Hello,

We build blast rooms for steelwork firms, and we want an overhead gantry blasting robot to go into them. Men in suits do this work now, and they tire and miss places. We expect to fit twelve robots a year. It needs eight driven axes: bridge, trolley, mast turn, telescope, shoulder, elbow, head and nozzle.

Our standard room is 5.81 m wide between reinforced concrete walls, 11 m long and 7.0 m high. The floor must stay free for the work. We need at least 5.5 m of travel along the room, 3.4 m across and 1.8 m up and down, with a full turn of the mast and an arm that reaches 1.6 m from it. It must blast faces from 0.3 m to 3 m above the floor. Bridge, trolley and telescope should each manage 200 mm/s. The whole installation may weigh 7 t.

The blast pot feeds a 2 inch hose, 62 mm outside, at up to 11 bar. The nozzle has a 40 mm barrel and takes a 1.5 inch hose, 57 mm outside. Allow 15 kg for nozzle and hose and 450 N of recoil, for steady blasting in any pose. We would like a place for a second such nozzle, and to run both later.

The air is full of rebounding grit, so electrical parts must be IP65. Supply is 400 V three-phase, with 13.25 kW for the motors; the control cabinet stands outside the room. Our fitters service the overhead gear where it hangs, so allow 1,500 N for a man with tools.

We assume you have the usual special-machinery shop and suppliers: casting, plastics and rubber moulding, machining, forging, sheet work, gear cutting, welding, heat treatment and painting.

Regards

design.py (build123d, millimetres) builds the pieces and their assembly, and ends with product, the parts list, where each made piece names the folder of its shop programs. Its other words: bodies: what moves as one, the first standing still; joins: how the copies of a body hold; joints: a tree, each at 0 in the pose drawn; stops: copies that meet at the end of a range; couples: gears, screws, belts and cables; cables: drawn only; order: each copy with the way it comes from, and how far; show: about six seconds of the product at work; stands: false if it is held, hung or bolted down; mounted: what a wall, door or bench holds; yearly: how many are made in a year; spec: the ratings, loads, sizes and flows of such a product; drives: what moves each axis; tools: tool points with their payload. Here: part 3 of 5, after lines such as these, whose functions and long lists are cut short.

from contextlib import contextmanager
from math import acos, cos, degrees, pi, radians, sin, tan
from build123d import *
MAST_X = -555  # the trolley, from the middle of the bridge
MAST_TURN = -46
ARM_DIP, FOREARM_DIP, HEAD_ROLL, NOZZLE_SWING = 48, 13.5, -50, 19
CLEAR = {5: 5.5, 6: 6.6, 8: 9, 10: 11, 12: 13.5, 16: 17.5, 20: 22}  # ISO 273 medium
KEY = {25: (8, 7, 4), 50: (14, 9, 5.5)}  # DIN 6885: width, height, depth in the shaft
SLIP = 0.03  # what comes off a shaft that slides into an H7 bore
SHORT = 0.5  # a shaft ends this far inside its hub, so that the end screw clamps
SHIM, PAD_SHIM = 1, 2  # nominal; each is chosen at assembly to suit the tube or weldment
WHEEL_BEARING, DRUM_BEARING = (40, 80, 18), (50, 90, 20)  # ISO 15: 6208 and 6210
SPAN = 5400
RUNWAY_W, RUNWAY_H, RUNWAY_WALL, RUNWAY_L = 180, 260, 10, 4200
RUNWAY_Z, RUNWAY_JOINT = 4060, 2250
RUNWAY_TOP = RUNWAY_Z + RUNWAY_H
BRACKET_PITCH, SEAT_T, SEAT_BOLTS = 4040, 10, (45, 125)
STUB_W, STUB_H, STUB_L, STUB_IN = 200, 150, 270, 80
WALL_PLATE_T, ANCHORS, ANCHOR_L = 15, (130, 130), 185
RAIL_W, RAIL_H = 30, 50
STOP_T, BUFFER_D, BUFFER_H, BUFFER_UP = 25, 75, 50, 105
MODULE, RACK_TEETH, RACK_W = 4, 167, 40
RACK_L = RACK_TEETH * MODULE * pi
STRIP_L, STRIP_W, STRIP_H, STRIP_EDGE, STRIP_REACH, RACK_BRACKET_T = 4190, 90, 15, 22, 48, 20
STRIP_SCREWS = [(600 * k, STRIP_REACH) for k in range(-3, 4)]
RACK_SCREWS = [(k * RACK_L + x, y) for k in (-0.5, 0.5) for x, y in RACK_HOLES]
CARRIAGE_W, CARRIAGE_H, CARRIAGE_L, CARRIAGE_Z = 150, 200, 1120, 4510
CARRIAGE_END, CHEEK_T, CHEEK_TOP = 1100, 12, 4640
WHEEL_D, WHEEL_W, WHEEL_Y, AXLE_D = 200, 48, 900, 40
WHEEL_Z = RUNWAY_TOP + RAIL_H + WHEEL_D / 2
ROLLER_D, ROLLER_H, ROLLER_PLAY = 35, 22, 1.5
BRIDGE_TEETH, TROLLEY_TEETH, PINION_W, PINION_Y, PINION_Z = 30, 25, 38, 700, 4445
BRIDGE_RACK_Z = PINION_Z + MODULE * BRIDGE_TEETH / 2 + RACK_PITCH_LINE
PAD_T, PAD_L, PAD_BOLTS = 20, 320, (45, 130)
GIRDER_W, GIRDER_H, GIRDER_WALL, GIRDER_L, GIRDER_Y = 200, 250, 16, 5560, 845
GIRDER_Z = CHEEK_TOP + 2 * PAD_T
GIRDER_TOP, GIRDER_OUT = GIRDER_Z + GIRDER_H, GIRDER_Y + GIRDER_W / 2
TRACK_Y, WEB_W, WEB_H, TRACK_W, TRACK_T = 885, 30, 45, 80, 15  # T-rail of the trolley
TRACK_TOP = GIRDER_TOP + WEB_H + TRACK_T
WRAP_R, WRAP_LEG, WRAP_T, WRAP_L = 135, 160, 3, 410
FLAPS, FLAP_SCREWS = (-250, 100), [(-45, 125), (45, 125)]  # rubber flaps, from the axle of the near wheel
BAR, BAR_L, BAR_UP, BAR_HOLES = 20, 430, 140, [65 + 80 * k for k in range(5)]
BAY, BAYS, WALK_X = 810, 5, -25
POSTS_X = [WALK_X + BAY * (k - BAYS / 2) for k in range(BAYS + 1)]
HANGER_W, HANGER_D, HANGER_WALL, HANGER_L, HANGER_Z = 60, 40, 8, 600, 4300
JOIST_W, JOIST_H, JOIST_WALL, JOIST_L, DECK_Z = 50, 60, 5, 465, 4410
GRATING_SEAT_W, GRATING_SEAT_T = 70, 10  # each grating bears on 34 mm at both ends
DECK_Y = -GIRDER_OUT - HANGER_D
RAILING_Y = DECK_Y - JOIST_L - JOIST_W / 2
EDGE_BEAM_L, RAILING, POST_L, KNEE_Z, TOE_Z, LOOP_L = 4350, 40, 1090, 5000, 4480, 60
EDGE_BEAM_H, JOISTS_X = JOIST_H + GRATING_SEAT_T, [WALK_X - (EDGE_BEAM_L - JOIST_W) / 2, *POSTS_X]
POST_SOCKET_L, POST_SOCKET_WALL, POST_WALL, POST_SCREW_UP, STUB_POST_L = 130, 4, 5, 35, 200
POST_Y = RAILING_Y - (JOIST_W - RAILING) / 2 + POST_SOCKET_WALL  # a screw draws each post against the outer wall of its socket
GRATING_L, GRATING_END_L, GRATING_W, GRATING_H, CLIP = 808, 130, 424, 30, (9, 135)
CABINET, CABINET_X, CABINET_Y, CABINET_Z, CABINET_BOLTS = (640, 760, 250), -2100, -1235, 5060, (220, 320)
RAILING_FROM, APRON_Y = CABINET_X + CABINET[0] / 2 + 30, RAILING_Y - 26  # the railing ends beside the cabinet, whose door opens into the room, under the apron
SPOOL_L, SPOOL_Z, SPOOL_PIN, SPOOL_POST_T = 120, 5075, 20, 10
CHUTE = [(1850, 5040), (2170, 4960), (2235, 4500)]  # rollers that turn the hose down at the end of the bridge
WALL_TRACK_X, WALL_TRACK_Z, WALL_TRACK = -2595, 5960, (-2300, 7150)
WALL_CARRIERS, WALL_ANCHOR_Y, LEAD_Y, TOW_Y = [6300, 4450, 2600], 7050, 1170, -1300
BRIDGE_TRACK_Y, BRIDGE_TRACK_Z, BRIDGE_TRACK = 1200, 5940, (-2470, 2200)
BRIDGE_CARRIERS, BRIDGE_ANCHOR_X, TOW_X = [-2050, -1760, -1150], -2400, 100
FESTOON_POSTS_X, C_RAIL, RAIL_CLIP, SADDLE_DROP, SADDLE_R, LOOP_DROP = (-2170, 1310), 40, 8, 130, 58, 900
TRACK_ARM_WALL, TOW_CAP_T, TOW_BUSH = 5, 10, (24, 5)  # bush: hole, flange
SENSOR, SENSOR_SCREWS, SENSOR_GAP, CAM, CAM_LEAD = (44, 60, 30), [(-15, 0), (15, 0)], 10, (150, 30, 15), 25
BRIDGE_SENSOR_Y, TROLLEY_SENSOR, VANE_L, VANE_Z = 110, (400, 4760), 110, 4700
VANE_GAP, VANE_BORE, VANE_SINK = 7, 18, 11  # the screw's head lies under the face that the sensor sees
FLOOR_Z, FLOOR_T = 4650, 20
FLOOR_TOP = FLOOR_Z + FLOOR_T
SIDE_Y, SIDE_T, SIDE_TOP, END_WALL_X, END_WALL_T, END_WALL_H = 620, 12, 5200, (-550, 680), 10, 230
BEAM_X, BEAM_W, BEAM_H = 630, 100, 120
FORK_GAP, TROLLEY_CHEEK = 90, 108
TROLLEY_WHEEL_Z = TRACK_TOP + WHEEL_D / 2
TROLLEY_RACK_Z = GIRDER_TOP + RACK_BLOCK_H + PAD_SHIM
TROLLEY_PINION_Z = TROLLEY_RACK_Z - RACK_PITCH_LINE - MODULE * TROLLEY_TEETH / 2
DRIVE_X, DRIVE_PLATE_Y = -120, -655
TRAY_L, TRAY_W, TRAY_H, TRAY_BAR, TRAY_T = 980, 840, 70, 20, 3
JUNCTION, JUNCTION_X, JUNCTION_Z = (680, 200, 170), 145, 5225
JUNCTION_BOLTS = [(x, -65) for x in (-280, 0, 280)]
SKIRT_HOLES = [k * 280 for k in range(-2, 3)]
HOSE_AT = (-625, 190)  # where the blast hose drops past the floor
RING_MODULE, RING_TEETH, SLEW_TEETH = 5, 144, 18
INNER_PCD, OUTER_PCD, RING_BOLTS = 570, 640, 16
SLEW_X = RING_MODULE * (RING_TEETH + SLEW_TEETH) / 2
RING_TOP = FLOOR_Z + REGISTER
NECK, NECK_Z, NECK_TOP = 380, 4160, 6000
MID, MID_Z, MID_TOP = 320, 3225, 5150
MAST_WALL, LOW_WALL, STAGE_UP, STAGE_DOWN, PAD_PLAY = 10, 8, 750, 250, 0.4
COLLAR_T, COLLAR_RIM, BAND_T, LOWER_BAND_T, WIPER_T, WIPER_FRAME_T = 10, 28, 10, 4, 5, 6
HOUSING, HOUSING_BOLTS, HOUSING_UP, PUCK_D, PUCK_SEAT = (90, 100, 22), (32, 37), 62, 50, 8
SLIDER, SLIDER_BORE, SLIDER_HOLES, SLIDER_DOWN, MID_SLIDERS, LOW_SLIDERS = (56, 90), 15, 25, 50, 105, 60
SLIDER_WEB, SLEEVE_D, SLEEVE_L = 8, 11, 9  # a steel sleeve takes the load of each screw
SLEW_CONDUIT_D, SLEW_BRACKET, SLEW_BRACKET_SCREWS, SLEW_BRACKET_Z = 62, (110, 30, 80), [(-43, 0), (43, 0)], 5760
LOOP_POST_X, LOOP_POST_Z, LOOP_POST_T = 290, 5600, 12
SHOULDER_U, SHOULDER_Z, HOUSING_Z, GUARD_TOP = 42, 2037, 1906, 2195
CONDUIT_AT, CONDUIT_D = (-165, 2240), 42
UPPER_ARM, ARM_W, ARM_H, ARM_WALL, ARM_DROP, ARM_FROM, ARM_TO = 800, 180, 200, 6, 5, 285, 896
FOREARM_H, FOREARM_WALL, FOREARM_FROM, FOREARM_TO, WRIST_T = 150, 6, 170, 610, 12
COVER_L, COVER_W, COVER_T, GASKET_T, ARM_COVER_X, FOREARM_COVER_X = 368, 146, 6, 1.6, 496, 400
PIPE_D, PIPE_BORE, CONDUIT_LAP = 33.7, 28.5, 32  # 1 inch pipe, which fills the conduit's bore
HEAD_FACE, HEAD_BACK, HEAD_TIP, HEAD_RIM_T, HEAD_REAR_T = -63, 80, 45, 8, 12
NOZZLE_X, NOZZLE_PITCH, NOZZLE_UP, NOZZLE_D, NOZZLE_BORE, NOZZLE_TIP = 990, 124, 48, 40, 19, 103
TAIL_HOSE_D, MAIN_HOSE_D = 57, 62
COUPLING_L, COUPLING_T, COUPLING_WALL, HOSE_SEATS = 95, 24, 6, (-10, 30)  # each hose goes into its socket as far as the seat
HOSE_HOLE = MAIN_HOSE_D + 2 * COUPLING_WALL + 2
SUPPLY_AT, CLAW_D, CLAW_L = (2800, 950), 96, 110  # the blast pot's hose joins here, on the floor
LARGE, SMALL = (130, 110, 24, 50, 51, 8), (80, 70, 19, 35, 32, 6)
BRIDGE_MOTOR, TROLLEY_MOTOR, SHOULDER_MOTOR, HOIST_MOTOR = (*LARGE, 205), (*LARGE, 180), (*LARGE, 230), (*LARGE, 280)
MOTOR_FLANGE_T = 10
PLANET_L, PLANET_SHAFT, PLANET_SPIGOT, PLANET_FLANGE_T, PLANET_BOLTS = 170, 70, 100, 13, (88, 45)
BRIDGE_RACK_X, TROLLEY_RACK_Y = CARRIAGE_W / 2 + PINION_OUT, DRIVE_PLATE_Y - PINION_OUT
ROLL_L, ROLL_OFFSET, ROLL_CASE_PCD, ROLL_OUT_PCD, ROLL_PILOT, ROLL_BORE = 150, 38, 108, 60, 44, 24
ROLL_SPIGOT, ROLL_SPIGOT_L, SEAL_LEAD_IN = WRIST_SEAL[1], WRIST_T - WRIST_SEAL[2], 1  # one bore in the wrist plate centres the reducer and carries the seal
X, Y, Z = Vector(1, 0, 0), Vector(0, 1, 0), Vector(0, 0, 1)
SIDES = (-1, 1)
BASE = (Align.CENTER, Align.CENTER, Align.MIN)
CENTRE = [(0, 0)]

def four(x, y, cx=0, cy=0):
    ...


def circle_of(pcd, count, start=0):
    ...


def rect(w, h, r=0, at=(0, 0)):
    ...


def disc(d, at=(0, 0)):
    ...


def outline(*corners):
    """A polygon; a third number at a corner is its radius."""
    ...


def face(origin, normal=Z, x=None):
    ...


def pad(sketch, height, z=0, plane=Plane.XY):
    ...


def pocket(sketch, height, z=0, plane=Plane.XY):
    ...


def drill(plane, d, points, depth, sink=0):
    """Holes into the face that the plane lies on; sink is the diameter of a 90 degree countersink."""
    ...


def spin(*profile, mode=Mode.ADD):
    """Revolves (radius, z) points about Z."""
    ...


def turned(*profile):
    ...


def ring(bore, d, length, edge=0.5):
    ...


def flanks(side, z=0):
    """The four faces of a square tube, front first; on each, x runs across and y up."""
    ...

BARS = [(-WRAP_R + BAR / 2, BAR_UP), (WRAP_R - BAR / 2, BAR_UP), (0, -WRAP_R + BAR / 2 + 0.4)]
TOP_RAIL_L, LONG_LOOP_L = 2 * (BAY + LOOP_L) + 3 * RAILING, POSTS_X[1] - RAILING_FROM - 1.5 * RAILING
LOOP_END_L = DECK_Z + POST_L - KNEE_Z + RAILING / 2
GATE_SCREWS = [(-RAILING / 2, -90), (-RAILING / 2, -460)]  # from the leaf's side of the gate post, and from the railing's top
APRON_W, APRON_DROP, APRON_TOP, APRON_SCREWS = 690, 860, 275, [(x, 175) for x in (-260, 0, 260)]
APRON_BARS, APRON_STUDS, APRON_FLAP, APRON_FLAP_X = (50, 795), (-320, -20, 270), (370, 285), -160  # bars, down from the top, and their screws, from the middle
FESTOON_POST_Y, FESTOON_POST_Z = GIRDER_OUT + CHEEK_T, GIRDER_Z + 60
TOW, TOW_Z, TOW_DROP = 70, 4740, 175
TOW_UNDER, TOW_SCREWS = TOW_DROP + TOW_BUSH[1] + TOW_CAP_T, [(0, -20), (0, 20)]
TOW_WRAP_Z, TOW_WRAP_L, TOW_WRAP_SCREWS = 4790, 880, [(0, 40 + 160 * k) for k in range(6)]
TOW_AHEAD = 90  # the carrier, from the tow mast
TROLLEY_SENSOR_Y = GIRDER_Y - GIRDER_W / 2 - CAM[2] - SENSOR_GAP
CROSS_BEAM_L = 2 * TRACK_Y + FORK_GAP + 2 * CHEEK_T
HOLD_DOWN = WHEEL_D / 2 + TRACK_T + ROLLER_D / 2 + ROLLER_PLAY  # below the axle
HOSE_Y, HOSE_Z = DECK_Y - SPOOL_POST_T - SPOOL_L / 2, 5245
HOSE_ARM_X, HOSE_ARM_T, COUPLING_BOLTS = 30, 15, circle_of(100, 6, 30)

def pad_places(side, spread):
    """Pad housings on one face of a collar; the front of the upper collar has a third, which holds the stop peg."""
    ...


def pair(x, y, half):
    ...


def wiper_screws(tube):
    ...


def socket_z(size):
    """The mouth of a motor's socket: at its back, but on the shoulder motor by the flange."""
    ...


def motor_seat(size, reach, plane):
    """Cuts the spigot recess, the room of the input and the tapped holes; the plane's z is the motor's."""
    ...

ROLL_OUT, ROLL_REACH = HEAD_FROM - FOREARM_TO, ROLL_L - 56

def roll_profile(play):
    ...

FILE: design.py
def make_roll_case():
    with BuildPart() as case:
        spin((0, -90), (62, -90), (62, 0), ((ROLL_SPIGOT - SLIP) / 2, 0), ((ROLL_SPIGOT - SLIP) / 2, ROLL_SPIGOT_L), (0, ROLL_SPIGOT_L))
        pad(disc(40, (ROLL_OFFSET, 0)), ROLL_L - 90, -ROLL_L)
        pad(rect(SMALL[0], SMALL[0], 8, (ROLL_OFFSET, 0)), 15, -ROLL_L)
        spin((0, -90), (ROLL_BORE / 2, -90), (ROLL_BORE / 2, -55.1), *roll_profile(0.1), (0, ROLL_OUT), mode=Mode.SUBTRACT)
        motor_seat(SMALL, ROLL_REACH + 1, Plane((ROLL_OFFSET, 0, -ROLL_L)))
        drill(Plane.XY, 8, circle_of(ROLL_CASE_PCD, 6, 30), 16)
    return case.part


def make_roll_output():
    pilot = (ROLL_PILOT - SLIP) / 2
    with BuildPart() as flange:
        spin((ROLL_BORE / 2, -55), *roll_profile(0), (pilot, ROLL_OUT), (pilot, ROLL_OUT + 5), (ROLL_BORE / 2, ROLL_OUT + 5))
        drill(Plane.XY.offset(ROLL_OUT), 8, circle_of(ROLL_OUT_PCD, 6), 16)
    return flange.part


def grating(length, meshes):
    with BuildPart() as mat:
        with BuildSketch():
            Rectangle(length, GRATING_W)
            with GridLocations((length - 4) / meshes, (GRATING_W - 4) / 14, meshes, 14):
                Rectangle((length - 4) / meshes - 3, (GRATING_W - 4) / 14 - 3, mode=Mode.SUBTRACT)
        extrude(amount=GRATING_H)
    return mat.part


def make_walkway_gate():
    """A leaf on spring hinges, drawn shut. Its two straps are screwed to the gate post, whose near side is x = 0; y = 0 is the railing's top."""
    length, h, bar = 270, 760, 25
    middle, window = (length + 10) / 2, (h - 3 * bar) / 2
    with BuildPart() as gate:
        pad(rect(length - 10, h, 4, (middle, -h / 2)), bar, -bar / 2)
        for y in (-bar - window / 2, bar + window / 2 - h):
            pocket(rect(length - 10 - 2 * bar, window, 4, (middle, y)), bar, -bar / 2)
        for _, y in GATE_SCREWS:
            pad(rect(11, 60, at=(6.5, y)), (RAILING + bar) / 2, -bar / 2)
            pad(rect(47, 60, at=(-11.5, y)), 6, RAILING / 2)
        drill(Plane.XY.offset(RAILING / 2 + 6), CLEAR[6], GATE_SCREWS, 6)
    return gate.part


def terminal_row(size):
    w, h, _ = size
    return 0.8 * w, 50 if w > 200 else 0.75 * h, 50


def enclosure(size, bolts, m, glands, extra=()):
    """A sheet steel box with its back on z = 0, a door, glands and a row of terminals."""
    w, h, deep = size
    with BuildPart() as box:
        pad(rect(w, h, 6), deep - 8)
        pad(rect(w - 12, h - 12, 6), 8, deep - 8)
        pocket(rect(w - 4, h - 4, 4), deep - 12, 2)
        for at in bolts:
            pad(disc(2.4 * m, at), 20)
        Box(*terminal_row(size), align=BASE)
        for plane, d, at in extra:
            pad(disc(2.4 * d, at), 20, -20, plane)
            drill(plane, d, [at], 16)
        drill(face((0, 0, 0), -Z), m, [(x, -y) for x, y in bolts], 16)
        for at, way in glands:
            pad(disc(28), 22, -1, face(at, way))
            pocket(disc(19), 30, -6, face(at, way))
    return box.part


CABINET_GLANDS = [((x, -CABINET[1] / 2, 90), -Y) for x in (240, 180, 120, 70, 30, -10, -50, -120, -160, -200, -240)]
CABINET_ROOF = [(face((0, CABINET[1] / 2, 0), Y, -X), 8, (x, CABINET_Y - APRON_Y - y)) for x, y in APRON_SCREWS]
JUNCTION_GLANDS = [((x, JUNCTION[1] / 2, 85), Y) for x in range(-252, 253, 42)]
SUPPLY_BOX = (300, 240, 120)
SUPPLY_GLANDS = [((x, s * SUPPLY_BOX[1] / 2, 60), s * Y) for s in (1, -1) for x in (-60, -20, 20, 60)]  # the control cabinet's four trunks come in from below
TERMINALS = (100, 130, 90)
TERMINAL_GLANDS = [((x, y, TERMINALS[2] - 4), Z) for x, y in four(22, 40) + CENTRE]


def c_rail(length, holes):
    a = C_RAIL / 2
    half = [(a, a), (a, -a), (7, -a), (7, 3 - a), (a - 3, 3 - a), (a - 3, a - 4)]
    with BuildPart() as rail:
        pad(outline(*half, *[(-y, z) for y, z in half[::-1]]), length, plane=Plane.YZ)
        for x in holes:
            pad(rect(RAILING, C_RAIL, at=(x, 0)), RAIL_CLIP, a)
        drill(Plane.XY.offset(a + RAIL_CLIP), 8, [(x, 0) for x in holes], RAIL_CLIP + 4)
    return rail.part


WALL_ARMS_Y = [-2000 + 2250 * k for k in range(5)]
WALL_RAIL = (WALL_TRACK[1] - WALL_TRACK[0], [y - WALL_TRACK[0] for y in WALL_ARMS_Y])
BRIDGE_RAIL = (BRIDGE_TRACK[1] - BRIDGE_TRACK[0], [x - BRIDGE_TRACK[0] for x in FESTOON_POSTS_X])


def make_cable_carrier():
    with BuildPart() as carrier:
        pad(rect(88, TOW_DROP + 8, at=(0, 4 - TOW_DROP / 2)), 6, -3, Plane.XZ)
        for x in (-28, 28):
            pad(disc(30, (x, -1.9)), 33.6, -16.8, Plane.XZ)
        pad(disc(86, (0, -SADDLE_DROP + 4)), 96, -48, Plane.XZ)
        pad(rect(40, 70), 16, -TOW_DROP)
        drill(face(-Z * TOW_DROP, -Z), 8, TOW_SCREWS, 14)
    return carrier.part


def small_housing():
    with BuildPart() as housing:
        pad(rect(44, 70, 4), 30)
        pad(disc(18, (20, 15)), 8, 22, Plane.YZ)
        drill(Plane.XY.offset(30), CLEAR[5], SENSOR_SCREWS, 30)
    return housing.part


def make_travel_sensor():
    """It senses toward +Y, and has its socket toward +X."""
    w, length, h = SENSOR
    with BuildPart() as sensor:
        pad(rect(w, length, 4), h)
        pad(disc(18, (0, h / 2)), 8, w / 2, Plane.YZ)
        drill(face((0, 0, 0), -Z), 5, SENSOR_SCREWS, 12)
    return sensor.part


def hose_clamp(d, w):
    """Two halves with a bolt through each pair of ears."""
    with BuildPart() as clamp:
        pad(disc(d + 9), w, -w / 2)
        for s in SIDES:
            pad(rect(20, 14, 3, (s * (d / 2 + 9), 0)), w - 2, 1 - w / 2)
            pad(disc(8), 40, -22, face((s * (d / 2 + 11), 0, 0), Y))
            pad(disc(13), 26, -13, face((s * (d / 2 + 11), 0, 0), Y))
        pocket(disc(d), w, -w / 2)
    return clamp.part


ELBOW_OUT, ELBOW_LEG = 36, 34


def make_conduit_elbow():
    with BuildPart() as fitting:
        spin((0, -12), (16, -12), (16, 0), (25, 0), (25, 7), (22, 7), (22, ELBOW_OUT + 14), (12, ELBOW_OUT + 24), (0, ELBOW_OUT + 24))
        pad(disc(CONDUIT_D - 2), ELBOW_LEG, plane=face(Z * ELBOW_OUT, X))
        pad(disc(CONDUIT_D + 8), 12, ELBOW_LEG - 10, face(Z * ELBOW_OUT, X))
        pocket(disc(27), ELBOW_OUT + 28, -12)
        pocket(disc(34), ELBOW_LEG + 2, plane=face(Z * ELBOW_OUT, X))
    return fitting.part


def make_conduit_end():
    return turned(*ring(PIPE_D - 0.6, CONDUIT_D, CONDUIT_LAP))  # as its clamp squeezes it onto the pipe


def hose_coupling(inlet, outlet):
    """Two flanged sleeves; eight sunk screws in each bite into the wall of its hose."""
    (a, b), (first, second), t, w = (inlet / 2, outlet / 2), HOSE_SEATS, COUPLING_T, COUPLING_WALL
    outside = [(a + w, -COUPLING_L), (a + w, 0), (60, 0), (60, t / 2 - 1), (58, t / 2), (60, t / 2 + 1), (60, t), (b + w, t), (b + w, COUPLING_L)]
    inside = [(b + 2, COUPLING_L), (b, COUPLING_L - 4), (b, second), (b - 8, second), (a - 8, first), (a, first), (a, 4 - COUPLING_L), (a + 2, -COUPLING_L)]
    with BuildPart() as coupling:
        spin(*outside, *inside)
        drill(Plane.XY.offset(t), CLEAR[8], COUPLING_BOLTS, t)
        for s, d in zip(SIDES, (inlet, outlet)):
            for flank in flanks(d + 2 * w, s * (COUPLING_L - 30)):
                drill(flank, 9, pair(0, 0, 14), 1)
    return coupling.part


def make_hose_bush():
    """It grips the hose in the eye, and flares at both ends."""
    a, b = MAIN_HOSE_D / 2, HOSE_HOLE / 2 + 0.4
    return turned((a + 5, -25), (b - 1, -25), (b, -22), (b, 0), (b + 8, 0), (b + 8, 15), (a + 5, 15), (a, 2), (a, -12))


def make_claw_coupling():
    r, hose = CLAW_D / 2, MAIN_HOSE_D / 2
    with BuildPart() as coupling:
        spin((25, 0), (r, 0), (r, 12), (hose + 7, 24), (hose + 7, CLAW_L), (hose, CLAW_L), (hose, 24), (25, 24))
        for s in SIDES:
            pad(rect(8, 26, 2, (s * (r - 7), 0)), 20, -20)
            pad(rect(14, 26, 2, (s * (r - 10), 0)), 7, -20)
    return coupling.part


CUFF = (-100, -26)


def make_nozzle():
    r = NOZZLE_D / 2
    barbs = [p for z in (CUFF[0] + 5, CUFF[0] + 38) for p in ((r, z), (r + 2, z + 5), (r, z + 5))]
    return turned((16, CUFF[0] + 5), *barbs, (r, NOZZLE_TIP - 2), (r - 2, NOZZLE_TIP), (13.5, NOZZLE_TIP), (NOZZLE_BORE / 2, -10), (NOZZLE_BORE / 2, -30))


def make_hose_end():
    return turned(*ring(NOZZLE_D, TAIL_HOSE_D, CUFF[1] - CUFF[0]))


# ---------------------------------------------------------------- how it goes together
# Every screw is set with thread locker, which also seals its hole; metal flanges, the drum hood and the housing guard get a bead of sealant. Neither is drawn
PLACES, BODIES, JOINS, GROUPS, STEPS = {}, {"runways": []}, [], [], [[]]
JOINTS, COUPLES, DRIVES, STOPS, SCREWS, KEYS, MOUNTED, SOCKETS = [], [], [], [], {}, {}, [], {}
LINK = [("runways", Location())]

TROLLEY = Pos(MAST_X, 0, 0)
MAST = TROLLEY * Rot(0, 0, MAST_TURN)
ARM = MAST * Pos(SHOULDER_U, 0, SHOULDER_Z) * Rot(0, ARM_DIP, 0)
FOREARM = ARM * Pos(UPPER_ARM, 0, 0) * Rot(0, FOREARM_DIP - ARM_DIP, 0)
HEAD = FOREARM * Rot(HEAD_ROLL, 0, 0)
NOZZLE = HEAD * Plane.XZ.offset(GASKET_T - HEAD_FACE).location * Pos(NOZZLE_X, 0) * Rot(0, 0, -NOZZLE_SWING)


def at(x, y, z, normal=Z, along=None):
    return face((x, y, z), normal, along).location


def heading(place, way=Z):
    return ((place * Pos(way)).position - place.position).normalized()


def xyz(vector):
    return [round(v, 5) for v in vector]


@contextmanager
def link(body, frame=None):
    """Places given inside are on this body, in this frame."""
    LINK.append((body, LINK[-1][1] if frame is None else frame))
    yield
    LINK.pop()


def step(copies, way, travel):
    if isinstance(way, list):
        STEPS[-1].append({"put": copies, "path": [xyz(heading(LINK[-1][1], move) * move.length) for move in way]})
    else:
        STEPS[-1].append({"put": copies, "from": xyz(heading(LINK[-1][1], way)), "travel": travel})


@contextmanager
def group(name, way, travel):
    """What is put together on the bench, and then goes in as one."""
    STEPS.append([])
    yield
    name = f"{name} {sum(g['group'].rpartition(' ')[0] == name for g in GROUPS) + 1}"
    GROUPS.append({"group": name, "steps": STEPS.pop()})
    step(["@" + name], way, travel)


def copy_of(piece, place, body=None):
    PLACES.setdefault(piece, []).append(LINK[-1][1] * place)
    name = f"{piece}-{len(PLACES[piece])}"
    BODIES.setdefault(body or LINK[-1][0], []).append(name)
    return name


def put(piece, place, way=None, travel=100, **joins):
    """One copy, which comes along its own z unless a way is given, and is joined to the copies named."""
    name = copy_of(piece, place)
    step([name], heading(place) if way is None else way, travel)
    JOINS.extend([name, other, kind] for kind, others in joins.items() for other in ([others] if isinstance(others, str) else others))
    return name


HEX, CAP, FLAT, DOME = ("Hex bolt", "ISO4017"), ("Cap screw", "ISO4762"), ("Sunk screw", "ISO10642"), ("Dome screw", "ISO7380")
STRONG = ("High-tensile bolt", "ISO4017")


def screws(kind, d, length, place, points=CENTRE, z=0, clear=15):
    piece = f"{kind[0]} M{d}x{length}"
    SCREWS[piece] = (kind[1], d, length)
    names = [copy_of(piece, place * Pos(x, y, z)) for x, y in points]
    step(names, heading(place), length + clear)
    return names


def keys(d, place, seats):
    for z, length in seats:
        piece = f"Key {KEY[d][0]}x{length}"
        KEYS[piece] = (d, length)
        put(piece, place * at(d / 2 - KEY[d][2], 0, z, X, Z), travel=20)


def hinge(name, place, moves=None, on=None, **more):
    place = LINK[-1][1] * place
    JOINTS.append({"name": name, "type": "hinge", "on": on or LINK[-1][0], "moves": moves or name, "at": xyz(place.position), "axis": xyz(heading(place)), **more})


def slide(name, on, moves, point, way, low, high, **more):
    JOINTS.append({"name": name, "type": "slide", "on": on, "moves": moves, "at": xyz(point), "axis": xyz(way), "range": [low, high], **more})


def rolling(place, way, radius):
    """Degrees for each millimetre that a wheel on this axis rolls along the way, under a rack."""
    return degrees(1 / radius) * heading(place).dot(way.cross(Z))


FLIP = Rot(180, 0, 0)


def motor(axis, piece, size, place, sleeve, output, follows, ratio):
    """A servo motor on its reducer: its keyed shaft goes into the input sleeve."""
    rotor = f"{axis} rotor"
    pieces = [copy_of(f"{piece} case", place), copy_of(f"{piece} rotor", place, rotor)]
    step(pieces, -heading(place), size[3] + 150)
    screws(CAP, size[5], 25 if size[5] == 8 else 20, place * FLIP, four(size[4], size[4]), MOTOR_FLANGE_T)
    hinge(rotor, place)
    COUPLES.append({"follows": rotor, "drive": follows, "ratio": ratio, "between": [sleeve, output], "unit": True})
    SOCKETS[axis] = LINK[-1][1] * place * Pos(0, size[0] / 2 + 12, socket_z(size))
    return pieces


def reducer(axis, piece, place, output_place, output_body, motor_place, way, travel):
    parts = [copy_of(f"{piece} case", place), copy_of(f"{piece} input", motor_place, f"{axis} rotor"), copy_of(f"{piece} output", output_place, output_body)]
    step(parts, way, travel)
    return parts[1:]


def shims(piece, unit, place, way):
    for z in (-unit[4] / 2 - SHIM, unit[4] / 2):
        put(piece, place * Pos(0, 0, z), way, 320)


def end_washer(place):
    put("End washer", place, travel=20)
    screws(HEX, 12, 25, place, z=6)


def pinion_drive(axis, place, turn, gearbox, ratio, wheel, motor_piece, size):
    """Planetary gearbox, pinion and motor; turn sets the teeth in mesh."""
    body, shaft, seat = f"{axis} pinion", place * Rot(0, 0, turn), place * Pos(0, 0, -PLANET_L)
    sleeve, output = reducer(axis, gearbox, place, shaft, body, seat, -heading(place), 260)
    screws(HEX, 12, 25, place * FLIP, four(*PLANET_BOLTS), PLANET_FLANGE_T)
    with link(body):
        teeth = put(wheel, shaft, travel=45)
        end_washer(shaft * Pos(0, 0, PLANET_SHAFT))
    hinge(body, place)
    return teeth, motor(axis, motor_piece, size, seat, sleeve, output, body, ratio)


def travel_wheel(name, place, gap, kind):
    """An idle wheel on two bearings between two cheeks; the place is its middle."""
    w = WHEEL_BEARING[2]
    with group("wheel", -Z, 300):
        with link(name):
            wheel = put("Travel wheel", place * Pos(0, 0, -WHEEL_W / 2))
        for z in (-w, 0):
            rings = [copy_of("Wheel bearing inner ring", place * Pos(0, 0, z)), copy_of("Wheel bearing outer ring", place * Pos(0, 0, z), name)]
            step(rings, heading(place), 60)
            JOINS.append([rings[1], wheel, "press"])
        with link(name):
            put("Circlip", place * Pos(0, 0, w + 0.05), snap=wheel)
        for s, z in zip(SIDES, (SHORT - gap / 2, w)):
            put(f"{kind} spacer", place * Pos(0, 0, z), s * heading(place))
    put(f"{kind} axle", place * Pos(0, 0, -gap / 2 - CHEEK_T), -heading(place), gap + 40)
    end_washer(place * Pos(0, 0, gap / 2 + CHEEK_T))
    hinge(name, place)


def guide_roller(lug):
    put("Track roller", lug * FLIP, travel=200)
    put("Roller washer", lug * Pos(0, 0, 15), travel=50)
    screws(HEX, 12, 35, lug, z=20)


def buffer_end(place):
    """Buffer and rail sweeper on the end plate of a wheel box."""
    put("Rail sweeper", place * Pos(0, 0, CHEEK_T))
    screws(HEX, 8, 20, place, [(-22, 45), (22, 45)], CHEEK_T + 8)
    return put("Buffer", place * Pos(0, BUFFER_UP, CHEEK_T))


def travel_sensor(axis, place, way):
    put("Travel sensor", place, way, 700)
    screws(CAP, 5, 16, place * FLIP, SENSOR_SCREWS, 8)
    SOCKETS[f"{axis} sensor"] = LINK[-1][1] * place * at(SENSOR[0] / 2 + 8, 0, SENSOR[2] / 2, -X)


def small_unit(piece, place):
    put(piece, place, travel=40)
    screws(CAP, 5, 40, place, SENSOR_SCREWS, 30)
    SOCKETS[piece], SOCKETS[f"{piece} end"] = (LINK[-1][1] * place * socket for socket in (at(30, 20, 15, -X), at(0, 35, 15, -Y)))


def conduit_bracket(place):
    put("Conduit bracket", place)
    screws(CAP, 8, 90, place, SLEW_BRACKET_SCREWS, SLEW_BRACKET[2])


def rack_strip(place, way, travel):
    """Two racks under their strip, which is laid over the pinion and shimmed."""
    step([copy_of("Rack shim", place * Pos(x, y, -PAD_SHIM)) for x, y in STRIP_SCREWS], Z, 20)
    with group("rack strip", way, travel):
        put("Rack strip", place)
        lengths = [put("Rack", place * Pos(k * RACK_L, 0) * FLIP) for k in (-0.5, 0.5)]
        screws(HEX, 10, 30, place, RACK_SCREWS, STRIP_H)
    for point in STRIP_SCREWS:
        screws(HEX, 10, 35, place, [point], STRIP_H)
    return lengths


BRIDGE_RANGE = [RUNWAY_JOINT + e * (RUNWAY_L - CARRIAGE_END - BUFFER_H) for e in SIDES]
TROLLEY_RANGE = [e * (SPAN / 2 - BEAM_X - TROLLEY_CHEEK - CHEEK_T - BUFFER_H) - MAST_X for e in SIDES]
slide("bridge", "runways", "bridge", (SPAN / 2, 0, RUNWAY_TOP + RAIL_H), Y, *BRIDGE_RANGE, lifts_off=True)  # it stands on its rails, as a crane does
slide("trolley", "bridge", "trolley", (MAST_X, TRACK_Y, TRACK_TOP), X, *TROLLEY_RANGE)
hinge("mast turn", TROLLEY * Pos(0, 0, RING_TOP - 28), "mast", "trolley", range=[-180 - MAST_TURN, 180 - MAST_TURN])
slide("middle stage", "mast", "middle stage", (MAST_X, 0, NECK_Z), Z, -STAGE_DOWN, STAGE_UP)
slide("telescope", "mast", "lower stage", (MAST_X, 0, MID_Z), Z, -2 * STAGE_DOWN, 2 * STAGE_UP)
hinge("shoulder", ARM * at(0, 0, 0, Y), "upper arm", "lower stage", range=[-48 - ARM_DIP, 127 - ARM_DIP])
hinge("elbow", FOREARM * at(0, 0, 0, Y), "forearm", "upper arm", range=[e * 112.5 + ARM_DIP - FOREARM_DIP for e in SIDES])
hinge("head", FOREARM * at(FOREARM_TO, 0, 0, X), "head", "forearm", range=[e * 180 - HEAD_ROLL for e in SIDES])
hinge("nozzle", NOZZLE, "nozzle", "head", range=[e * 135 + NOZZLE_SWING for e in SIDES])

# Runways
WALL_X = SPAN / 2 - STUB_IN + STUB_L
end_stops = {}
for s in SIDES:
    for y in (RUNWAY_JOINT + k * BRACKET_PITCH for k in (-1, 0, 1)):
        wall = at(s * (WALL_X + WALL_PLATE_T), y, RUNWAY_Z - SEAT_T - STUB_H / 2, -s * X, -s * Y)
        with group("wall bracket", -s * X, 100):
            MOUNTED.append(put("Wall plate", wall))
            stub = put("Bracket stub", wall * Pos(0, 0, WALL_PLATE_T), weld=MOUNTED[-1])
            put("Bracket cap", wall * Pos(0, 0, WALL_PLATE_T + STUB_L), weld=stub)
            put("Bracket seat", Pos(s * SPAN / 2, y, RUNWAY_Z - SEAT_T), weld=stub)
        anchors = [copy_of("Wall anchor", wall * Pos(x, y, WALL_PLATE_T)) for x, y in four(*ANCHORS)]
        step(anchors, -s * X, ANCHOR_L + 15)
        MOUNTED += anchors
    for e in SIDES:
        with group("runway", Z, 400):
            beam = put("Runway beam", at(s * SPAN / 2, RUNWAY_JOINT, RUNWAY_Z + RUNWAY_H / 2, e * Y, -e * X))
            put("Runway rail", at(s * SPAN / 2, RUNWAY_JOINT, RUNWAY_TOP + RAIL_H / 2, e * Y, -e * X), Z, weld=beam)
            end_stops[s, e] = put("Runway end stop", at(s * SPAN / 2, RUNWAY_JOINT + e * RUNWAY_L + (e + s) * STOP_T / 2, RUNWAY_Z, -s * Y, s * X), e * Y, weld=beam)
            for y, _ in STRIP_SCREWS:
                put("Rack bracket", at(s * SPAN / 2, RUNWAY_JOINT + e * RACK_L + y + s * RACK_BRACKET_T / 2, RUNWAY_TOP, -s * Y, s * X), s * X, weld=beam)
            if s > 0:
                put("Overtravel cam", at(SPAN / 2 + 55, BRIDGE_SENSOR_Y + BRIDGE_RANGE[e > 0] - e * CAM_LEAD, RUNWAY_TOP, Z, Y), weld=beam)
    for k in (-1, 0, 1):
        seat = at(s * SPAN / 2, RUNWAY_JOINT + k * BRACKET_PITCH, RUNWAY_Z - SEAT_T, -Z)
        step([copy_of("Flange bolt M10x20", seat * Pos(*p)) for p in four(*SEAT_BOLTS)], -Z, 35)

# End carriages. Rollers on both sides of the right rail guide the bridge; the left wheels float, and take 5 mm of error in the span either way
for s in SIDES:
    x = s * SPAN / 2
    inner = x - s * (CARRIAGE_W / 2 + CHEEK_T)
    wrap = at(inner, PINION_Y, PINION_Z, -s * X, -s * Y)
    with link("bridge"), group("end carriage", Z, 500):
        tube = put("Carriage tube", at(x, -CARRIAGE_L / 2, CARRIAGE_Z, Y, -X))
        ends = {e: at(x, e * (CARRIAGE_END - CHEEK_T), RUNWAY_TOP + RAIL_H, e * Y, -e * X) for e in SIDES}
        lugs = {(e, side): at(x + side * (RAIL_W / 2 + ROLLER_D / 2 + ROLLER_PLAY), e * (WHEEL_Y + 140), RUNWAY_TOP + RAIL_H + 2, Z, side * X) for e, side in four(1, 1) if s > 0}
        for e in SIDES:
            cheek = lambda side: at(x + side * (CARRIAGE_W + CHEEK_T) / 2 - e * CHEEK_T / 2, e * WHEEL_Y, WHEEL_Z, e * X, e * Y)
            cheeks = []
            for side, piece in zip((s, -s), ("Drive cheek", "Window cheek") if e > 0 else ("Carriage cheek", "Idler cheek")):
                cheeks.append(put(piece, cheek(side), side * X, weld=tube))
                if lugs:
                    put("Guide lug", lugs[e, side], -Z, weld=cheeks[-1])
            put("Carriage pad", Pos(x, e * GIRDER_Y, CHEEK_TOP), weld=cheeks)
            put("Carriage end", ends[e], weld=cheeks)
        for bar in BARS[:2]:
            put("Cover bar", wrap * Pos(*bar), weld=cheeks[1])
        if s > 0:
            stand = at(x - 50, BRIDGE_SENSOR_Y, CARRIAGE_Z + CARRIAGE_H / 2, X)
            eye = at(x + CARRIAGE_W / 2, BRIDGE_SENSOR_Y, RUNWAY_TOP + CAM[2] + SENSOR_GAP + SENSOR[1] / 2, -X)
            put("Switch bracket", stand, Z, weld=tube)
            put("Bridge sensor bracket", eye * Pos(0, 0, -8), X, weld=tube)
            small_unit("Sensor distributor", stand * Pos(0, 105, 8))
            travel_sensor("bridge", eye, -Z)
        for lug in lugs.values():
            guide_roller(lug)
        side, drive = ("left", "right")[s > 0], at(x + s * CARRIAGE_W / 2, PINION_Y, PINION_Z, s * X, s * Y)
        turn = rolling(drive, Y, MODULE * BRIDGE_TEETH / 2)
        teeth, by = pinion_drive(f"{side} bridge", drive, 90 + turn * (PINION_Y - RUNWAY_JOINT), "Travel gearbox", 63, "Bridge pinion", "Servo 1500 W", BRIDGE_MOTOR)
        for e in SIDES:
            travel_wheel(f"bridge wheel {2 + s + (e > 0)}", at(x, e * WHEEL_Y, WHEEL_Z, -s * X), CARRIAGE_W, "Bridge")
            bump = buffer_end(ends[e])
            if s > 0:
                STOPS.append({"joint": "bridge", "at": BRIDGE_RANGE[e > 0], "between": [bump, end_stops[s, e]]})
        for y in FLAPS:
            flap = at(inner, -WHEEL_Y - y, WHEEL_Z, -s * X, -s * Y)
            put("Wheel flap", flap)
            screws(DOME, 8, 16, flap, FLAP_SCREWS, 5)
        with group("cover end", -s * X, 500):
            put("Drive cover end", wrap * Pos(0, 0, BAR_L))
            put("Lower cover bar", wrap * Pos(*BARS[2], BAR_L - WRAP_L) * Rot(0, 0, 90), s * X)
            screws(DOME, 8, 16, wrap, BARS[2:], BAR_L + 3)
        screws(DOME, 8, 16, wrap, BARS[:2], BAR_L + 3)
        put("Drive wrap", wrap * Pos(0, 0, BAR_L - WRAP_L), -Z, 350)
        for n, up in ((X, BAR_UP), (-X, BAR_UP), (-Y, 0)):
            screws(DOME, 6, 12, wrap * face(n * (WRAP_R + WRAP_T) + Y * up, n, Z).location, [(k, 0) for k in BAR_HOLES])
    near, _ = (rack_strip(at(x + s * BRIDGE_RACK_X, RUNWAY_JOINT + e * RACK_L, BRIDGE_RACK_Z, Z, -s * Y), Z, 400) for e in SIDES)
    COUPLES.append({"follows": f"{side} bridge pinion", "drive": "bridge", "ratio": turn, "between": [teeth, near[s < 0]], "unit": True})
# Two motors of 4.8 N m in step, 63:1, 120 mm pinions; the right one is named for both
DRIVES.append({"joint": "bridge", "by": by, "rated": 4000, "peak": 9000, "speed": 300, "brake": True})

# Girders and walkway
track_stops = {}

with link("bridge"):
    for e in SIDES[::-1]:
        with group("girder", Z, 600):
            girder = put("Girder", at(-GIRDER_L / 2, e * GIRDER_Y, GIRDER_Z + GIRDER_H / 2, X))
            web = put("Track web", at(-SPAN / 2, e * TRACK_Y, GIRDER_TOP + WEB_H / 2, X), Z, weld=girder)
            put("Track head", at(-SPAN / 2, e * TRACK_Y, TRACK_TOP - TRACK_T / 2, X), Z, weld=web)
            for s in SIDES:
                put("Girder cap", at(s * GIRDER_L / 2, e * GIRDER_Y, GIRDER_Z + GIRDER_H / 2, s * X, s * Y), weld=girder)
                put("Girder pad", Pos(s * SPAN / 2, e * GIRDER_Y, GIRDER_Z - PAD_T), -Z, weld=girder)
                track_stops[s, e] = put("Trolley stop", at(s * SPAN / 2 + (s - e) * STOP_T / 2, e * TRACK_Y, GIRDER_TOP, e * X, e * Y), s * X, weld=girder)
            if e > 0:
                for x in FESTOON_POSTS_X:
                    foot = put("Festoon foot", at(x, GIRDER_OUT, GIRDER_Z + GIRDER_H / 2, Y), weld=girder)
                    stem = put("Festoon post", Pos(x, FESTOON_POST_Y + RAILING / 2, FESTOON_POST_Z), Y, weld=foot)
                    put("Festoon arm", at(x, FESTOON_POST_Y + RAILING, BRIDGE_TRACK_Z + C_RAIL + RAIL_CLIP, Y, -X), weld=stem)
            else:
                for x, y in STRIP_SCREWS:
                    put("Rack block", at(x, TROLLEY_RACK_Y - y, GIRDER_TOP, Z, -X), weld=girder)
                tow = put("Tow arm", at(WALL_TRACK_X, -GIRDER_OUT, TOW_Z, -Y), weld=girder)
                tow = put("Tow mast", Pos(WALL_TRACK_X, TOW_Y, TOW_Z - TOW / 2), -Y, weld=tow)
                put("Tow cap", at(WALL_TRACK_X, TOW_Y - TOW_AHEAD, WALL_TRACK_Z - TOW_UNDER, Z, -Y), weld=tow)
                tow = put("Tow bar", at(WALL_TRACK_X, TOW_Y + TOW / 2, WALL_TRACK_Z - TOW_UNDER - RAILING / 2, Y), X, weld=tow)
                put("Tow cap", at(WALL_TRACK_X, LEAD_Y, WALL_TRACK_Z - TOW_UNDER, Z, Y), weld=tow)
                for s in SIDES:
                    x, z = TROLLEY_SENSOR
                    put("Overtravel cam", at(MAST_X + x + SENSOR[2] / 2 + TROLLEY_RANGE[s > 0] - s * CAM_LEAD, GIRDER_W / 2 - GIRDER_Y, z, Y), weld=girder)
                hangers = [put("Hanger", Pos(x, DECK_Y, HANGER_Z), -Y, weld=girder) for x in POSTS_X]
                for x, hanger in list(zip(POSTS_X, hangers))[1:-1]:
                    put("Spool post", at(x, DECK_Y, SPOOL_Z, -Y), weld=hanger)
                put("Chute plate", at(0, DECK_Y, 0, -Y), weld=hangers[-1])
                under = [at(x, DECK_Y, DECK_Z - GRATING_SEAT_T - JOIST_H / 2, -Y) for x in JOISTS_X]
                joists = [put("Joist", place, weld=hanger) for place, hanger in zip(under[1:], hangers)]
                edge = put("Edge beam", at(WALK_X - EDGE_BEAM_L / 2, RAILING_Y, DECK_Z - EDGE_BEAM_H / 2, X), -Y, weld=joists)
                joists.insert(0, put("Joist", under[0], -Z, weld=edge))
                for x, joist in zip(JOISTS_X, joists):
                    put("Grating seat", Pos(x, DECK_Y - JOIST_L / 2, DECK_Z - GRATING_SEAT_T), weld=joist)
                sockets = [put("Post socket", Pos(x, RAILING_Y, DECK_Z), weld=edge) for x in POSTS_X]
                for k, x in enumerate(POSTS_X[:-1]):
                    put("Toe rail", at(x + JOIST_W / 2, RAILING_Y, TOE_Z, X), -Y, weld=sockets[k : k + 2])
                for x in (CABINET_X + s * CABINET_BOLTS[0] for s in SIDES):
                    arm = put("Cabinet arm", at(x - 5, -GIRDER_OUT, GIRDER_Z, X), -Y, weld=girder)
                    put("Cabinet bar", at(x, CABINET_Y + 8, CABINET_Z, -Y), weld=arm)
        for s in SIDES:
            screws(HEX, 20, 40, Pos(s * SPAN / 2, e * GIRDER_Y, GIRDER_Z), four(*PAD_BOLTS))
    deck_y, over_toe_rail = DECK_Y - JOIST_L / 2, [150 * Z, -600 * Y]
    for x in POSTS_X[:-1]:
        put("Grating", Pos(x + BAY / 2, deck_y, DECK_Z), over_toe_rail)
    put("End grating", Pos(POSTS_X[0] - (BAY - GRATING_L + GRATING_END_L) / 2, deck_y, DECK_Z), over_toe_rail)
    clips = [(x + s * CLIP[0], deck_y + s * CLIP[1]) for x in JOISTS_X for s in SIDES][1:-1]
    step([copy_of("Grating clip", Pos(x, y, DECK_Z + GRATING_H)) for x, y in clips], Z, 20)
    screws(DOME, 6, 40, Pos(0, 0, DECK_Z + GRATING_H + 3), clips)
    put("Stub post", Pos(POSTS_X[0], POST_Y, DECK_Z), travel=150)
    gates, gate_turns = [], {POSTS_X[2]: 0, POSTS_X[3]: 180, POSTS_X[-1]: 90}  # two leaves shut the way in from the platform, and one the right end
    for piece, places, start in (("Short top rail", POSTS_X[1:3], ("Long loop rail", LONG_LOOP_L)), ("Top rail", POSTS_X[3:], ("Loop rail", LOOP_L))):
        with group("railing", Z, 150):
            top = put(piece, at(places[0] - start[1] - 1.5 * RAILING, POST_Y, DECK_Z + POST_L + RAILING / 2, X))
            posts = [put("Railing post", Pos(x, POST_Y, DECK_Z), -Z, weld=top) for x in places]
            for k, x in enumerate(places[:-1]):
                put("Bay rail", at(x + RAILING / 2, POST_Y, KNEE_Z, X), -Y, weld=posts[k : k + 2])
            for s, k, (rail, length) in ((-1, 0, start), (1, -1, ("Loop rail", LOOP_L))):
                loop = put(rail, at(places[k] + s * RAILING / 2, POST_Y, KNEE_Z, s * X), -Y, weld=posts[k])
                end = Pos(places[k] + s * (length + RAILING), POST_Y, KNEE_Z - RAILING / 2)
                if places[k] in gate_turns:
                    gates.append(end * Rot(0, 0, gate_turns[places[k]]))
                    put("Gate post", gates[-1], -Y, weld=[loop, top])
                else:
                    put("Loop end", end, -Y, weld=[loop, top])
    screws(DOME, 6, 12, at(0, RAILING_Y - JOIST_W / 2, DECK_Z + POST_SCREW_UP, -Y), [(x, 0) for x in POSTS_X])
    front, spools = at(0, DECK_Y - SPOOL_POST_T, 0, -Y), [(x, SPOOL_Z) for x in POSTS_X[1:-1]]
    for p in spools + CHUTE:
        put("Spool pin", front * Pos(*p))
        screws(DOME, 10, 25, front * Pos(*p) * FLIP, z=SPOOL_POST_T)
        put("Hose spool", front * Pos(*p, 0.5), travel=130)
    for p in spools:
        put("Spool keeper", front * Pos(*p, SPOOL_L + 1))
    put("Chute plate", front * Pos(0, 0, SPOOL_L + 1))
    screws(DOME, 10, 25, front, spools + CHUTE, SPOOL_L + 1 + SPOOL_POST_T)
    CABINET_AT = at(CABINET_X, CABINET_Y, CABINET_Z, -Y)
    put("Bridge cabinet", CABINET_AT, travel=300)
    screws(HEX, 10, 20, CABINET_AT * FLIP, four(*CABINET_BOLTS), 8)
    for gate_post in gates:  # after the cabinet, whose bolts come in along the walkway
        leaf = gate_post * at(RAILING / 2, 0, LOOP_END_L + RAILING, -Y, X)
        put("Walkway gate", leaf)
        screws(DOME, 6, 12, leaf, GATE_SCREWS, RAILING / 2 + 6)
    apron = at(CABINET_X - APRON_W / 2, APRON_Y, CABINET_Z + CABINET[1] / 2, X)
    with group("apron", -Y, 400):
        curtain = put("Cabinet apron", apron)
        upper, lower = (at(CABINET_X, APRON_Y, apron.position.Z - down, -Y) for down in APRON_BARS)
        for row in (upper, lower):
            put("Apron bar", row * Pos(0, 0, -8), Y, 300)
        put("Apron flap", lower * Pos(0, 0, WRAP_T), glue=curtain)
        for row, studs, plies in ((upper, APRON_STUDS[::2], 1), (lower, APRON_STUDS[:2], 2), (lower, APRON_STUDS[2:], 1)):
            screws(DOME, 8, 16, row, [(x, 0) for x in studs], plies * WRAP_T)
    screws(DOME, 8, 16, apron * at(0, WRAP_T, APRON_W / 2, Y, Z), APRON_SCREWS)
    wrap = Pos(WALL_TRACK_X, TOW_Y, TOW_WRAP_Z)
    put("Tow wrap", wrap, -Y)
    for flank in flanks(TOW + 2 * WRAP_T)[::2]:
        screws(DOME, 6, 12, wrap * flank.location, TOW_WRAP_SCREWS)

# Trolley
with link("trolley", TROLLEY):
    with group("trolley", Z, 900):
        floor = put("Trolley floor", Pos(0, 0, FLOOR_Z))
        walls = {e: put("Trolley side", at(0, e * (SIDE_Y + SIDE_T / 2) + SIDE_T / 2, FLOOR_TOP, -Y), Z, weld=floor) for e in SIDES}
        end_walls = [put("Trolley end wall", at(x, 0, FLOOR_TOP, X), s * X, weld=[floor, *walls.values()]) for s, x in zip(SIDES, END_WALL_X)]
        for s in SIDES:
            put("Tray long bar", at(0, s * (TRAY_W - TRAY_BAR) / 2, FLOOR_Z - TRAY_H / 2, X), -Z, weld=floor)
            put("Tray short bar", at(s * (TRAY_L - TRAY_BAR) / 2, 0, FLOOR_Z - TRAY_H / 2, -Y), -Z, weld=floor)
        ribs = [put("Drive rib", at(DRIVE_X + s * 130, (DRIVE_PLATE_Y - SIDE_Y - SIDE_T) / 2, TROLLEY_PINION_Z, s * X), -Y, weld=walls[-1]) for s in SIDES]
        drive = at(DRIVE_X, DRIVE_PLATE_Y, TROLLEY_PINION_Z, -Y)
        put("Drive plate", drive, weld=ribs)
        hose_eye = put("Hose eye", Pos(*HOSE_AT, FLOOR_TOP + 150), -X, weld=end_walls[0])
        put("Hose arm", at(HOSE_ARM_X, HOSE_Y, HOSE_Z, X), -Y, weld=walls[-1])
        tongue = Pos(TOW_X, BRIDGE_TRACK_Y, BRIDGE_TRACK_Z - TOW_UNDER)
        blade = put("Tow blade", at(TOW_X - SIDE_T / 2, 0, 0, X), Y, weld=walls[1])
        put("Tow tongue", tongue, -Z, weld=blade)
        loop_post = at(LOOP_POST_X, -SIDE_Y, LOOP_POST_Z, Y, -X)
        put("Loop post", loop_post, weld=walls[-1])
        boxes = {}
        for s in SIDES:
            beam = put("Cross beam", at(s * BEAM_X, CROSS_BEAM_L / 2, SIDE_TOP + BEAM_H / 2, -Y), Z, weld=list(walls.values()))
            for e in SIDES:
                cheek = lambda side: at(s * BEAM_X, e * (TRACK_Y + side * (FORK_GAP + CHEEK_T) / 2 - CHEEK_T / 2), TROLLEY_WHEEL_Z, e * Y, -e * X)
                cheeks = [put("Trolley inner cheek", cheek(-1), -Z, weld=beam), put("Trolley outer cheek", cheek(1), -Z, weld=beam)]
                reach = CARRIAGE_W / 2 - RAIL_W / 2 - ROLLER_D / 2 - ROLLER_PLAY
                lug = at(s * (BEAM_X - TROLLEY_CHEEK - reach), e * (TRACK_Y - TRACK_W / 2 - ROLLER_D / 2 - ROLLER_PLAY), TRACK_TOP + 8, Z, s * X)
                put("Guide lug", lug, -s * X, weld=cheeks[0])
                boxes[s, e] = lug, at(s * (BEAM_X + TROLLEY_CHEEK), e * TRACK_Y, TRACK_TOP, s * X, s * Y)
                put("Trolley end", boxes[s, e][1], weld=cheeks)
        eyes = {
            "trolley": at(TROLLEY_SENSOR[0], SENSOR[1] / 2 - TROLLEY_SENSOR_Y, TROLLEY_SENSOR[1], X, Z),
            "mast turn": at(-NECK / 2 - VANE_L - VANE_GAP - SENSOR[1] / 2, -SENSOR[2] / 2, VANE_Z, Y, Z),
        }
        for eye, base in zip(eyes.values(), (walls[-1], floor)):
            put("Trolley sensor bracket", eye * Pos(0, 0, -8), Z, 700, weld=base)
        for axis, eye in eyes.items():
            travel_sensor(axis, eye, Z)
        skirt = at(END_WALL_X[1] + END_WALL_T, 0, FLOOR_TOP, X)
        put("Trolley skirt", skirt)
        screws(DOME, 8, 16, skirt, [(y, 60) for y in SKIRT_HOLES], 6)
        TOW_COUPLING = at(HOSE_ARM_X, HOSE_Y, HOSE_Z, -X)
        put("Trolley coupling", TOW_COUPLING, travel=120)
        screws(HEX, 8, 35, TOW_COUPLING, COUPLING_BOLTS, COUPLING_T)
        put("Hose bush", Pos(*HOSE_AT, FLOOR_TOP + 160), press=hose_eye)
        conduit_bracket(loop_post * Pos(0, 0, LOOP_POST_T))
        for (s, e), (lug, end) in boxes.items():
            guide_roller(lug)
            travel_wheel(f"trolley wheel {2 + s + (e > 0)}", at(s * BEAM_X, e * TRACK_Y, TROLLEY_WHEEL_Z, -e * Y), FORK_GAP, "Trolley")
            bump = buffer_end(end)
            if e > 0:
                STOPS.append({"joint": "trolley", "at": TROLLEY_RANGE[s > 0], "between": [bump, track_stops[s, e]]})
        trolley_turn = rolling(drive, X, MODULE * TROLLEY_TEETH / 2)
        trolley_pinion, by = pinion_drive("trolley", drive, 90 + trolley_turn * (MAST_X + DRIVE_X), "Travel gearbox", 63, "Trolley pinion", "Servo 1000 W", TROLLEY_MOTOR)
        DRIVES.append({"joint": "trolley", "by": by, "rated": 2500, "peak": 7000, "speed": 250, "brake": True})  # 3.2 N m, 63:1, 100 mm pinion
        races = [copy_of("Slewing ring inner race", Pos(0, 0, RING_TOP)), copy_of("Slewing ring outer race", Pos(0, 0, RING_TOP) * Rot(0, 0, MAST_TURN), "mast")]
        step(races, -Z, 100)
        screws(HEX, 12, 40, Pos(0, 0, FLOOR_TOP), circle_of(INNER_PCD, RING_BOLTS))
        turn = -RING_TEETH / SLEW_TEETH
        teeth, by = pinion_drive("mast turn", at(SLEW_X, 0, FLOOR_TOP, -Z, Y), -90 + 180 / SLEW_TEETH - turn * MAST_TURN, "Slew gearbox", 120, "Slew pinion", "Servo 1500 W", BRIDGE_MOTOR)
        COUPLES.append({"follows": "mast turn pinion", "drive": "mast turn", "ratio": -turn, "between": [teeth, races[1]]})
        DRIVES.append({"joint": "mast turn", "by": by, "rated": 2500, "peak": 6000, "speed": 18.7, "brake": True})  # 4.8 N m, 120:1, 8:1
    with link("bridge", Location()):
        _, left = rack_strip(at(0, TROLLEY_RACK_Y, TROLLEY_RACK_Z, Z, -X), [12 * Z, 2400 * X, 600 * Z], 0)
    COUPLES.append({"follows": "trolley pinion", "drive": "trolley", "ratio": trolley_turn, "between": [trolley_pinion, left], "unit": True})
    JUNCTION_AT = at(JUNCTION_X, -SIDE_Y - SIDE_T, JUNCTION_Z, -Y)
    put("Trolley junction box", JUNCTION_AT, Z, 400)
    screws(HEX, 10, 25, JUNCTION_AT * FLIP, [(x, -y) for x, y in JUNCTION_BOLTS], SIDE_T)
    for s, e in boxes:
        hold_down = at(s * BEAM_X, e * (TRACK_Y + FORK_GAP / 2), TROLLEY_WHEEL_Z - HOLD_DOWN, -e * Y)
        put("Track roller", hold_down, [-s * 250 * X, e * 40 * Y, 700 * Z])
        screws(FLAT, 12, 30, hold_down * FLIP, z=CHEEK_T)

# Festoons
for y in WALL_ARMS_Y:
    wall = at(-WALL_X - WALL_PLATE_T, y, WALL_TRACK_Z + C_RAIL + RAIL_CLIP, X)
    with group("track bracket", X, 100):
        MOUNTED.append(put("Track wall plate", wall))
        put("Track wall arm", wall * Pos(0, 0, WALL_PLATE_T), weld=MOUNTED[-1])
    MOUNTED += screws(HEX, 12, 40, wall, [(-55, 0), (55, 0)], WALL_PLATE_T)
wall_track = put("Wall festoon track", at(WALL_TRACK_X, WALL_TRACK[0], WALL_TRACK_Z, Z, Y), -Z)
screws(CAP, 8, 16, Pos(WALL_TRACK_X, 0, WALL_TRACK_Z + C_RAIL / 2), [(0, y) for y in WALL_ARMS_Y], RAIL_CLIP + TRACK_ARM_WALL, RAILING)
SUPPLY_BOX_AT = at(-WALL_X - WALL_PLATE_T, WALL_ANCHOR_Y + SADDLE_R, 5250, X)  # behind the lining
MOUNTED.append(put("Supply box", SUPPLY_BOX_AT))
with link("bridge"):
    bridge_track = put("Bridge festoon track", Pos(BRIDGE_TRACK[0], BRIDGE_TRACK_Y, BRIDGE_TRACK_Z), -Z)
    screws(CAP, 8, 16, Pos(0, BRIDGE_TRACK_Y, BRIDGE_TRACK_Z + C_RAIL / 2), [(x, 0) for x in FESTOON_POSTS_X], RAIL_CLIP + TRACK_ARM_WALL, RAILING)


def festoon(axis, on, track, place, anchor, carriers, tows, way, reach, length):
    """Cable carriers run into the track from its end. The towed ones sit on rubber bushes, which take up the track's errors."""
    stored = min(reach, key=lambda travel: abs(tows[0] + travel - anchor))
    with link(on):
        put("Festoon end clamp", place(anchor), way, length, clamp=track)
    for k, spot in enumerate(carriers, 1):
        name = f"{axis} carrier {k}"
        share = round((anchor + (tows[0] + stored - anchor) * k / (len(carriers) + 1) - spot) / stored, 3)
        with link(name):
            put("Cable carrier", place(spot), way, length)
        slide(name, on, name, place(spot).position, heading(place(spot), X), share * reach[0], share * reach[1])
        COUPLES.append({"follows": name, "drive": axis, "ratio": share, "cable": True})
    with link(axis):
        for tow in tows:
            for seat in (place(tow) * Pos(0, 0, TOW_CAP_T - TOW_UNDER), place(tow) * Pos(0, 0, -TOW_UNDER) * FLIP):
                step([copy_of("Tow bush", seat * Pos(*p)) for p in TOW_SCREWS], heading(seat), 30)
            put("Cable carrier", place(tow), way, length)
            screws(HEX, 8, 30, place(tow) * FLIP, TOW_SCREWS, TOW_UNDER + TOW_BUSH[1])


festoon("bridge", "runways", wall_track, lambda y: at(WALL_TRACK_X, y, WALL_TRACK_Z, Z, Y), WALL_ANCHOR_Y, WALL_CARRIERS, [LEAD_Y, TOW_Y - TOW_AHEAD], -Y, BRIDGE_RANGE, WALL_RAIL[0])
festoon("trolley", "bridge", bridge_track, lambda x: Pos(x, BRIDGE_TRACK_Y, BRIDGE_TRACK_Z), BRIDGE_ANCHOR_X, BRIDGE_CARRIERS, [MAST_X + TOW_X], X, TROLLEY_RANGE, BRIDGE_RAIL[0])


# Telescope
def sliders(piece, side, top, spread):
    for flank in flanks(side, top - SLIDER_DOWN):
        for name, z in (("Slider shim", 0), (piece, PAD_SHIM)):
            step([copy_of(name, flank.location * Pos(s * spread, 0, z)) for s in SIDES], flank.z_dir, 30)
        holes = [p for s in SIDES for p in pair(s * spread, 0, SLIDER_HOLES)]
        step([copy_of("Crush sleeve", flank.location * Pos(*p, PAD_SHIM)) for p in holes], flank.z_dir, 60)
        screws(DOME, 8, 20, flank.location, holes, PAD_SHIM + SLEEVE_L)


def collar(which, tube, z, spread, band, bolt):
    """Guide pads in their housings, and the wiper under them."""
    for k, flank in enumerate(flanks(tube + 2 * band, z + HOUSING_UP)):
        for x in pad_places(k, spread):
            put(f"{which} guide pad" if x else "Stop peg", flank.location * Pos(x, 0, PUCK_SEAT - PAD_SHIM * bool(x)) * FLIP, flank.z_dir)
            if x:
                put("Pad shim", flank.location * Pos(x, 0, PUCK_SEAT - PAD_SHIM))
            put("Pad housing", flank.location * Pos(x, 0))
        screws(FLAT, 8, bolt, flank.location, [p for x in pad_places(k, spread) for p in four(*HOUSING_BOLTS, x)], HOUSING[2])
    under = z - COLLAR_T - WIPER_T - WIPER_FRAME_T
    for s in SIDES:
        put(f"{which} wiper", at(0, 0, under + WIPER_FRAME_T, Z, s * X), s * X, 300)
        with group("wiper frame", s * X, 300):
            frame = put(f"{which} wiper frame", at(0, 0, under, Z, s * X))
            put(f"{which} grit lip", at(s * (tube / 2 - 8), 0, under - 18, s * X), -Z, weld=frame)
    screws(HEX, 8, 20, at(0, 0, under, -Z), wiper_screws(tube))
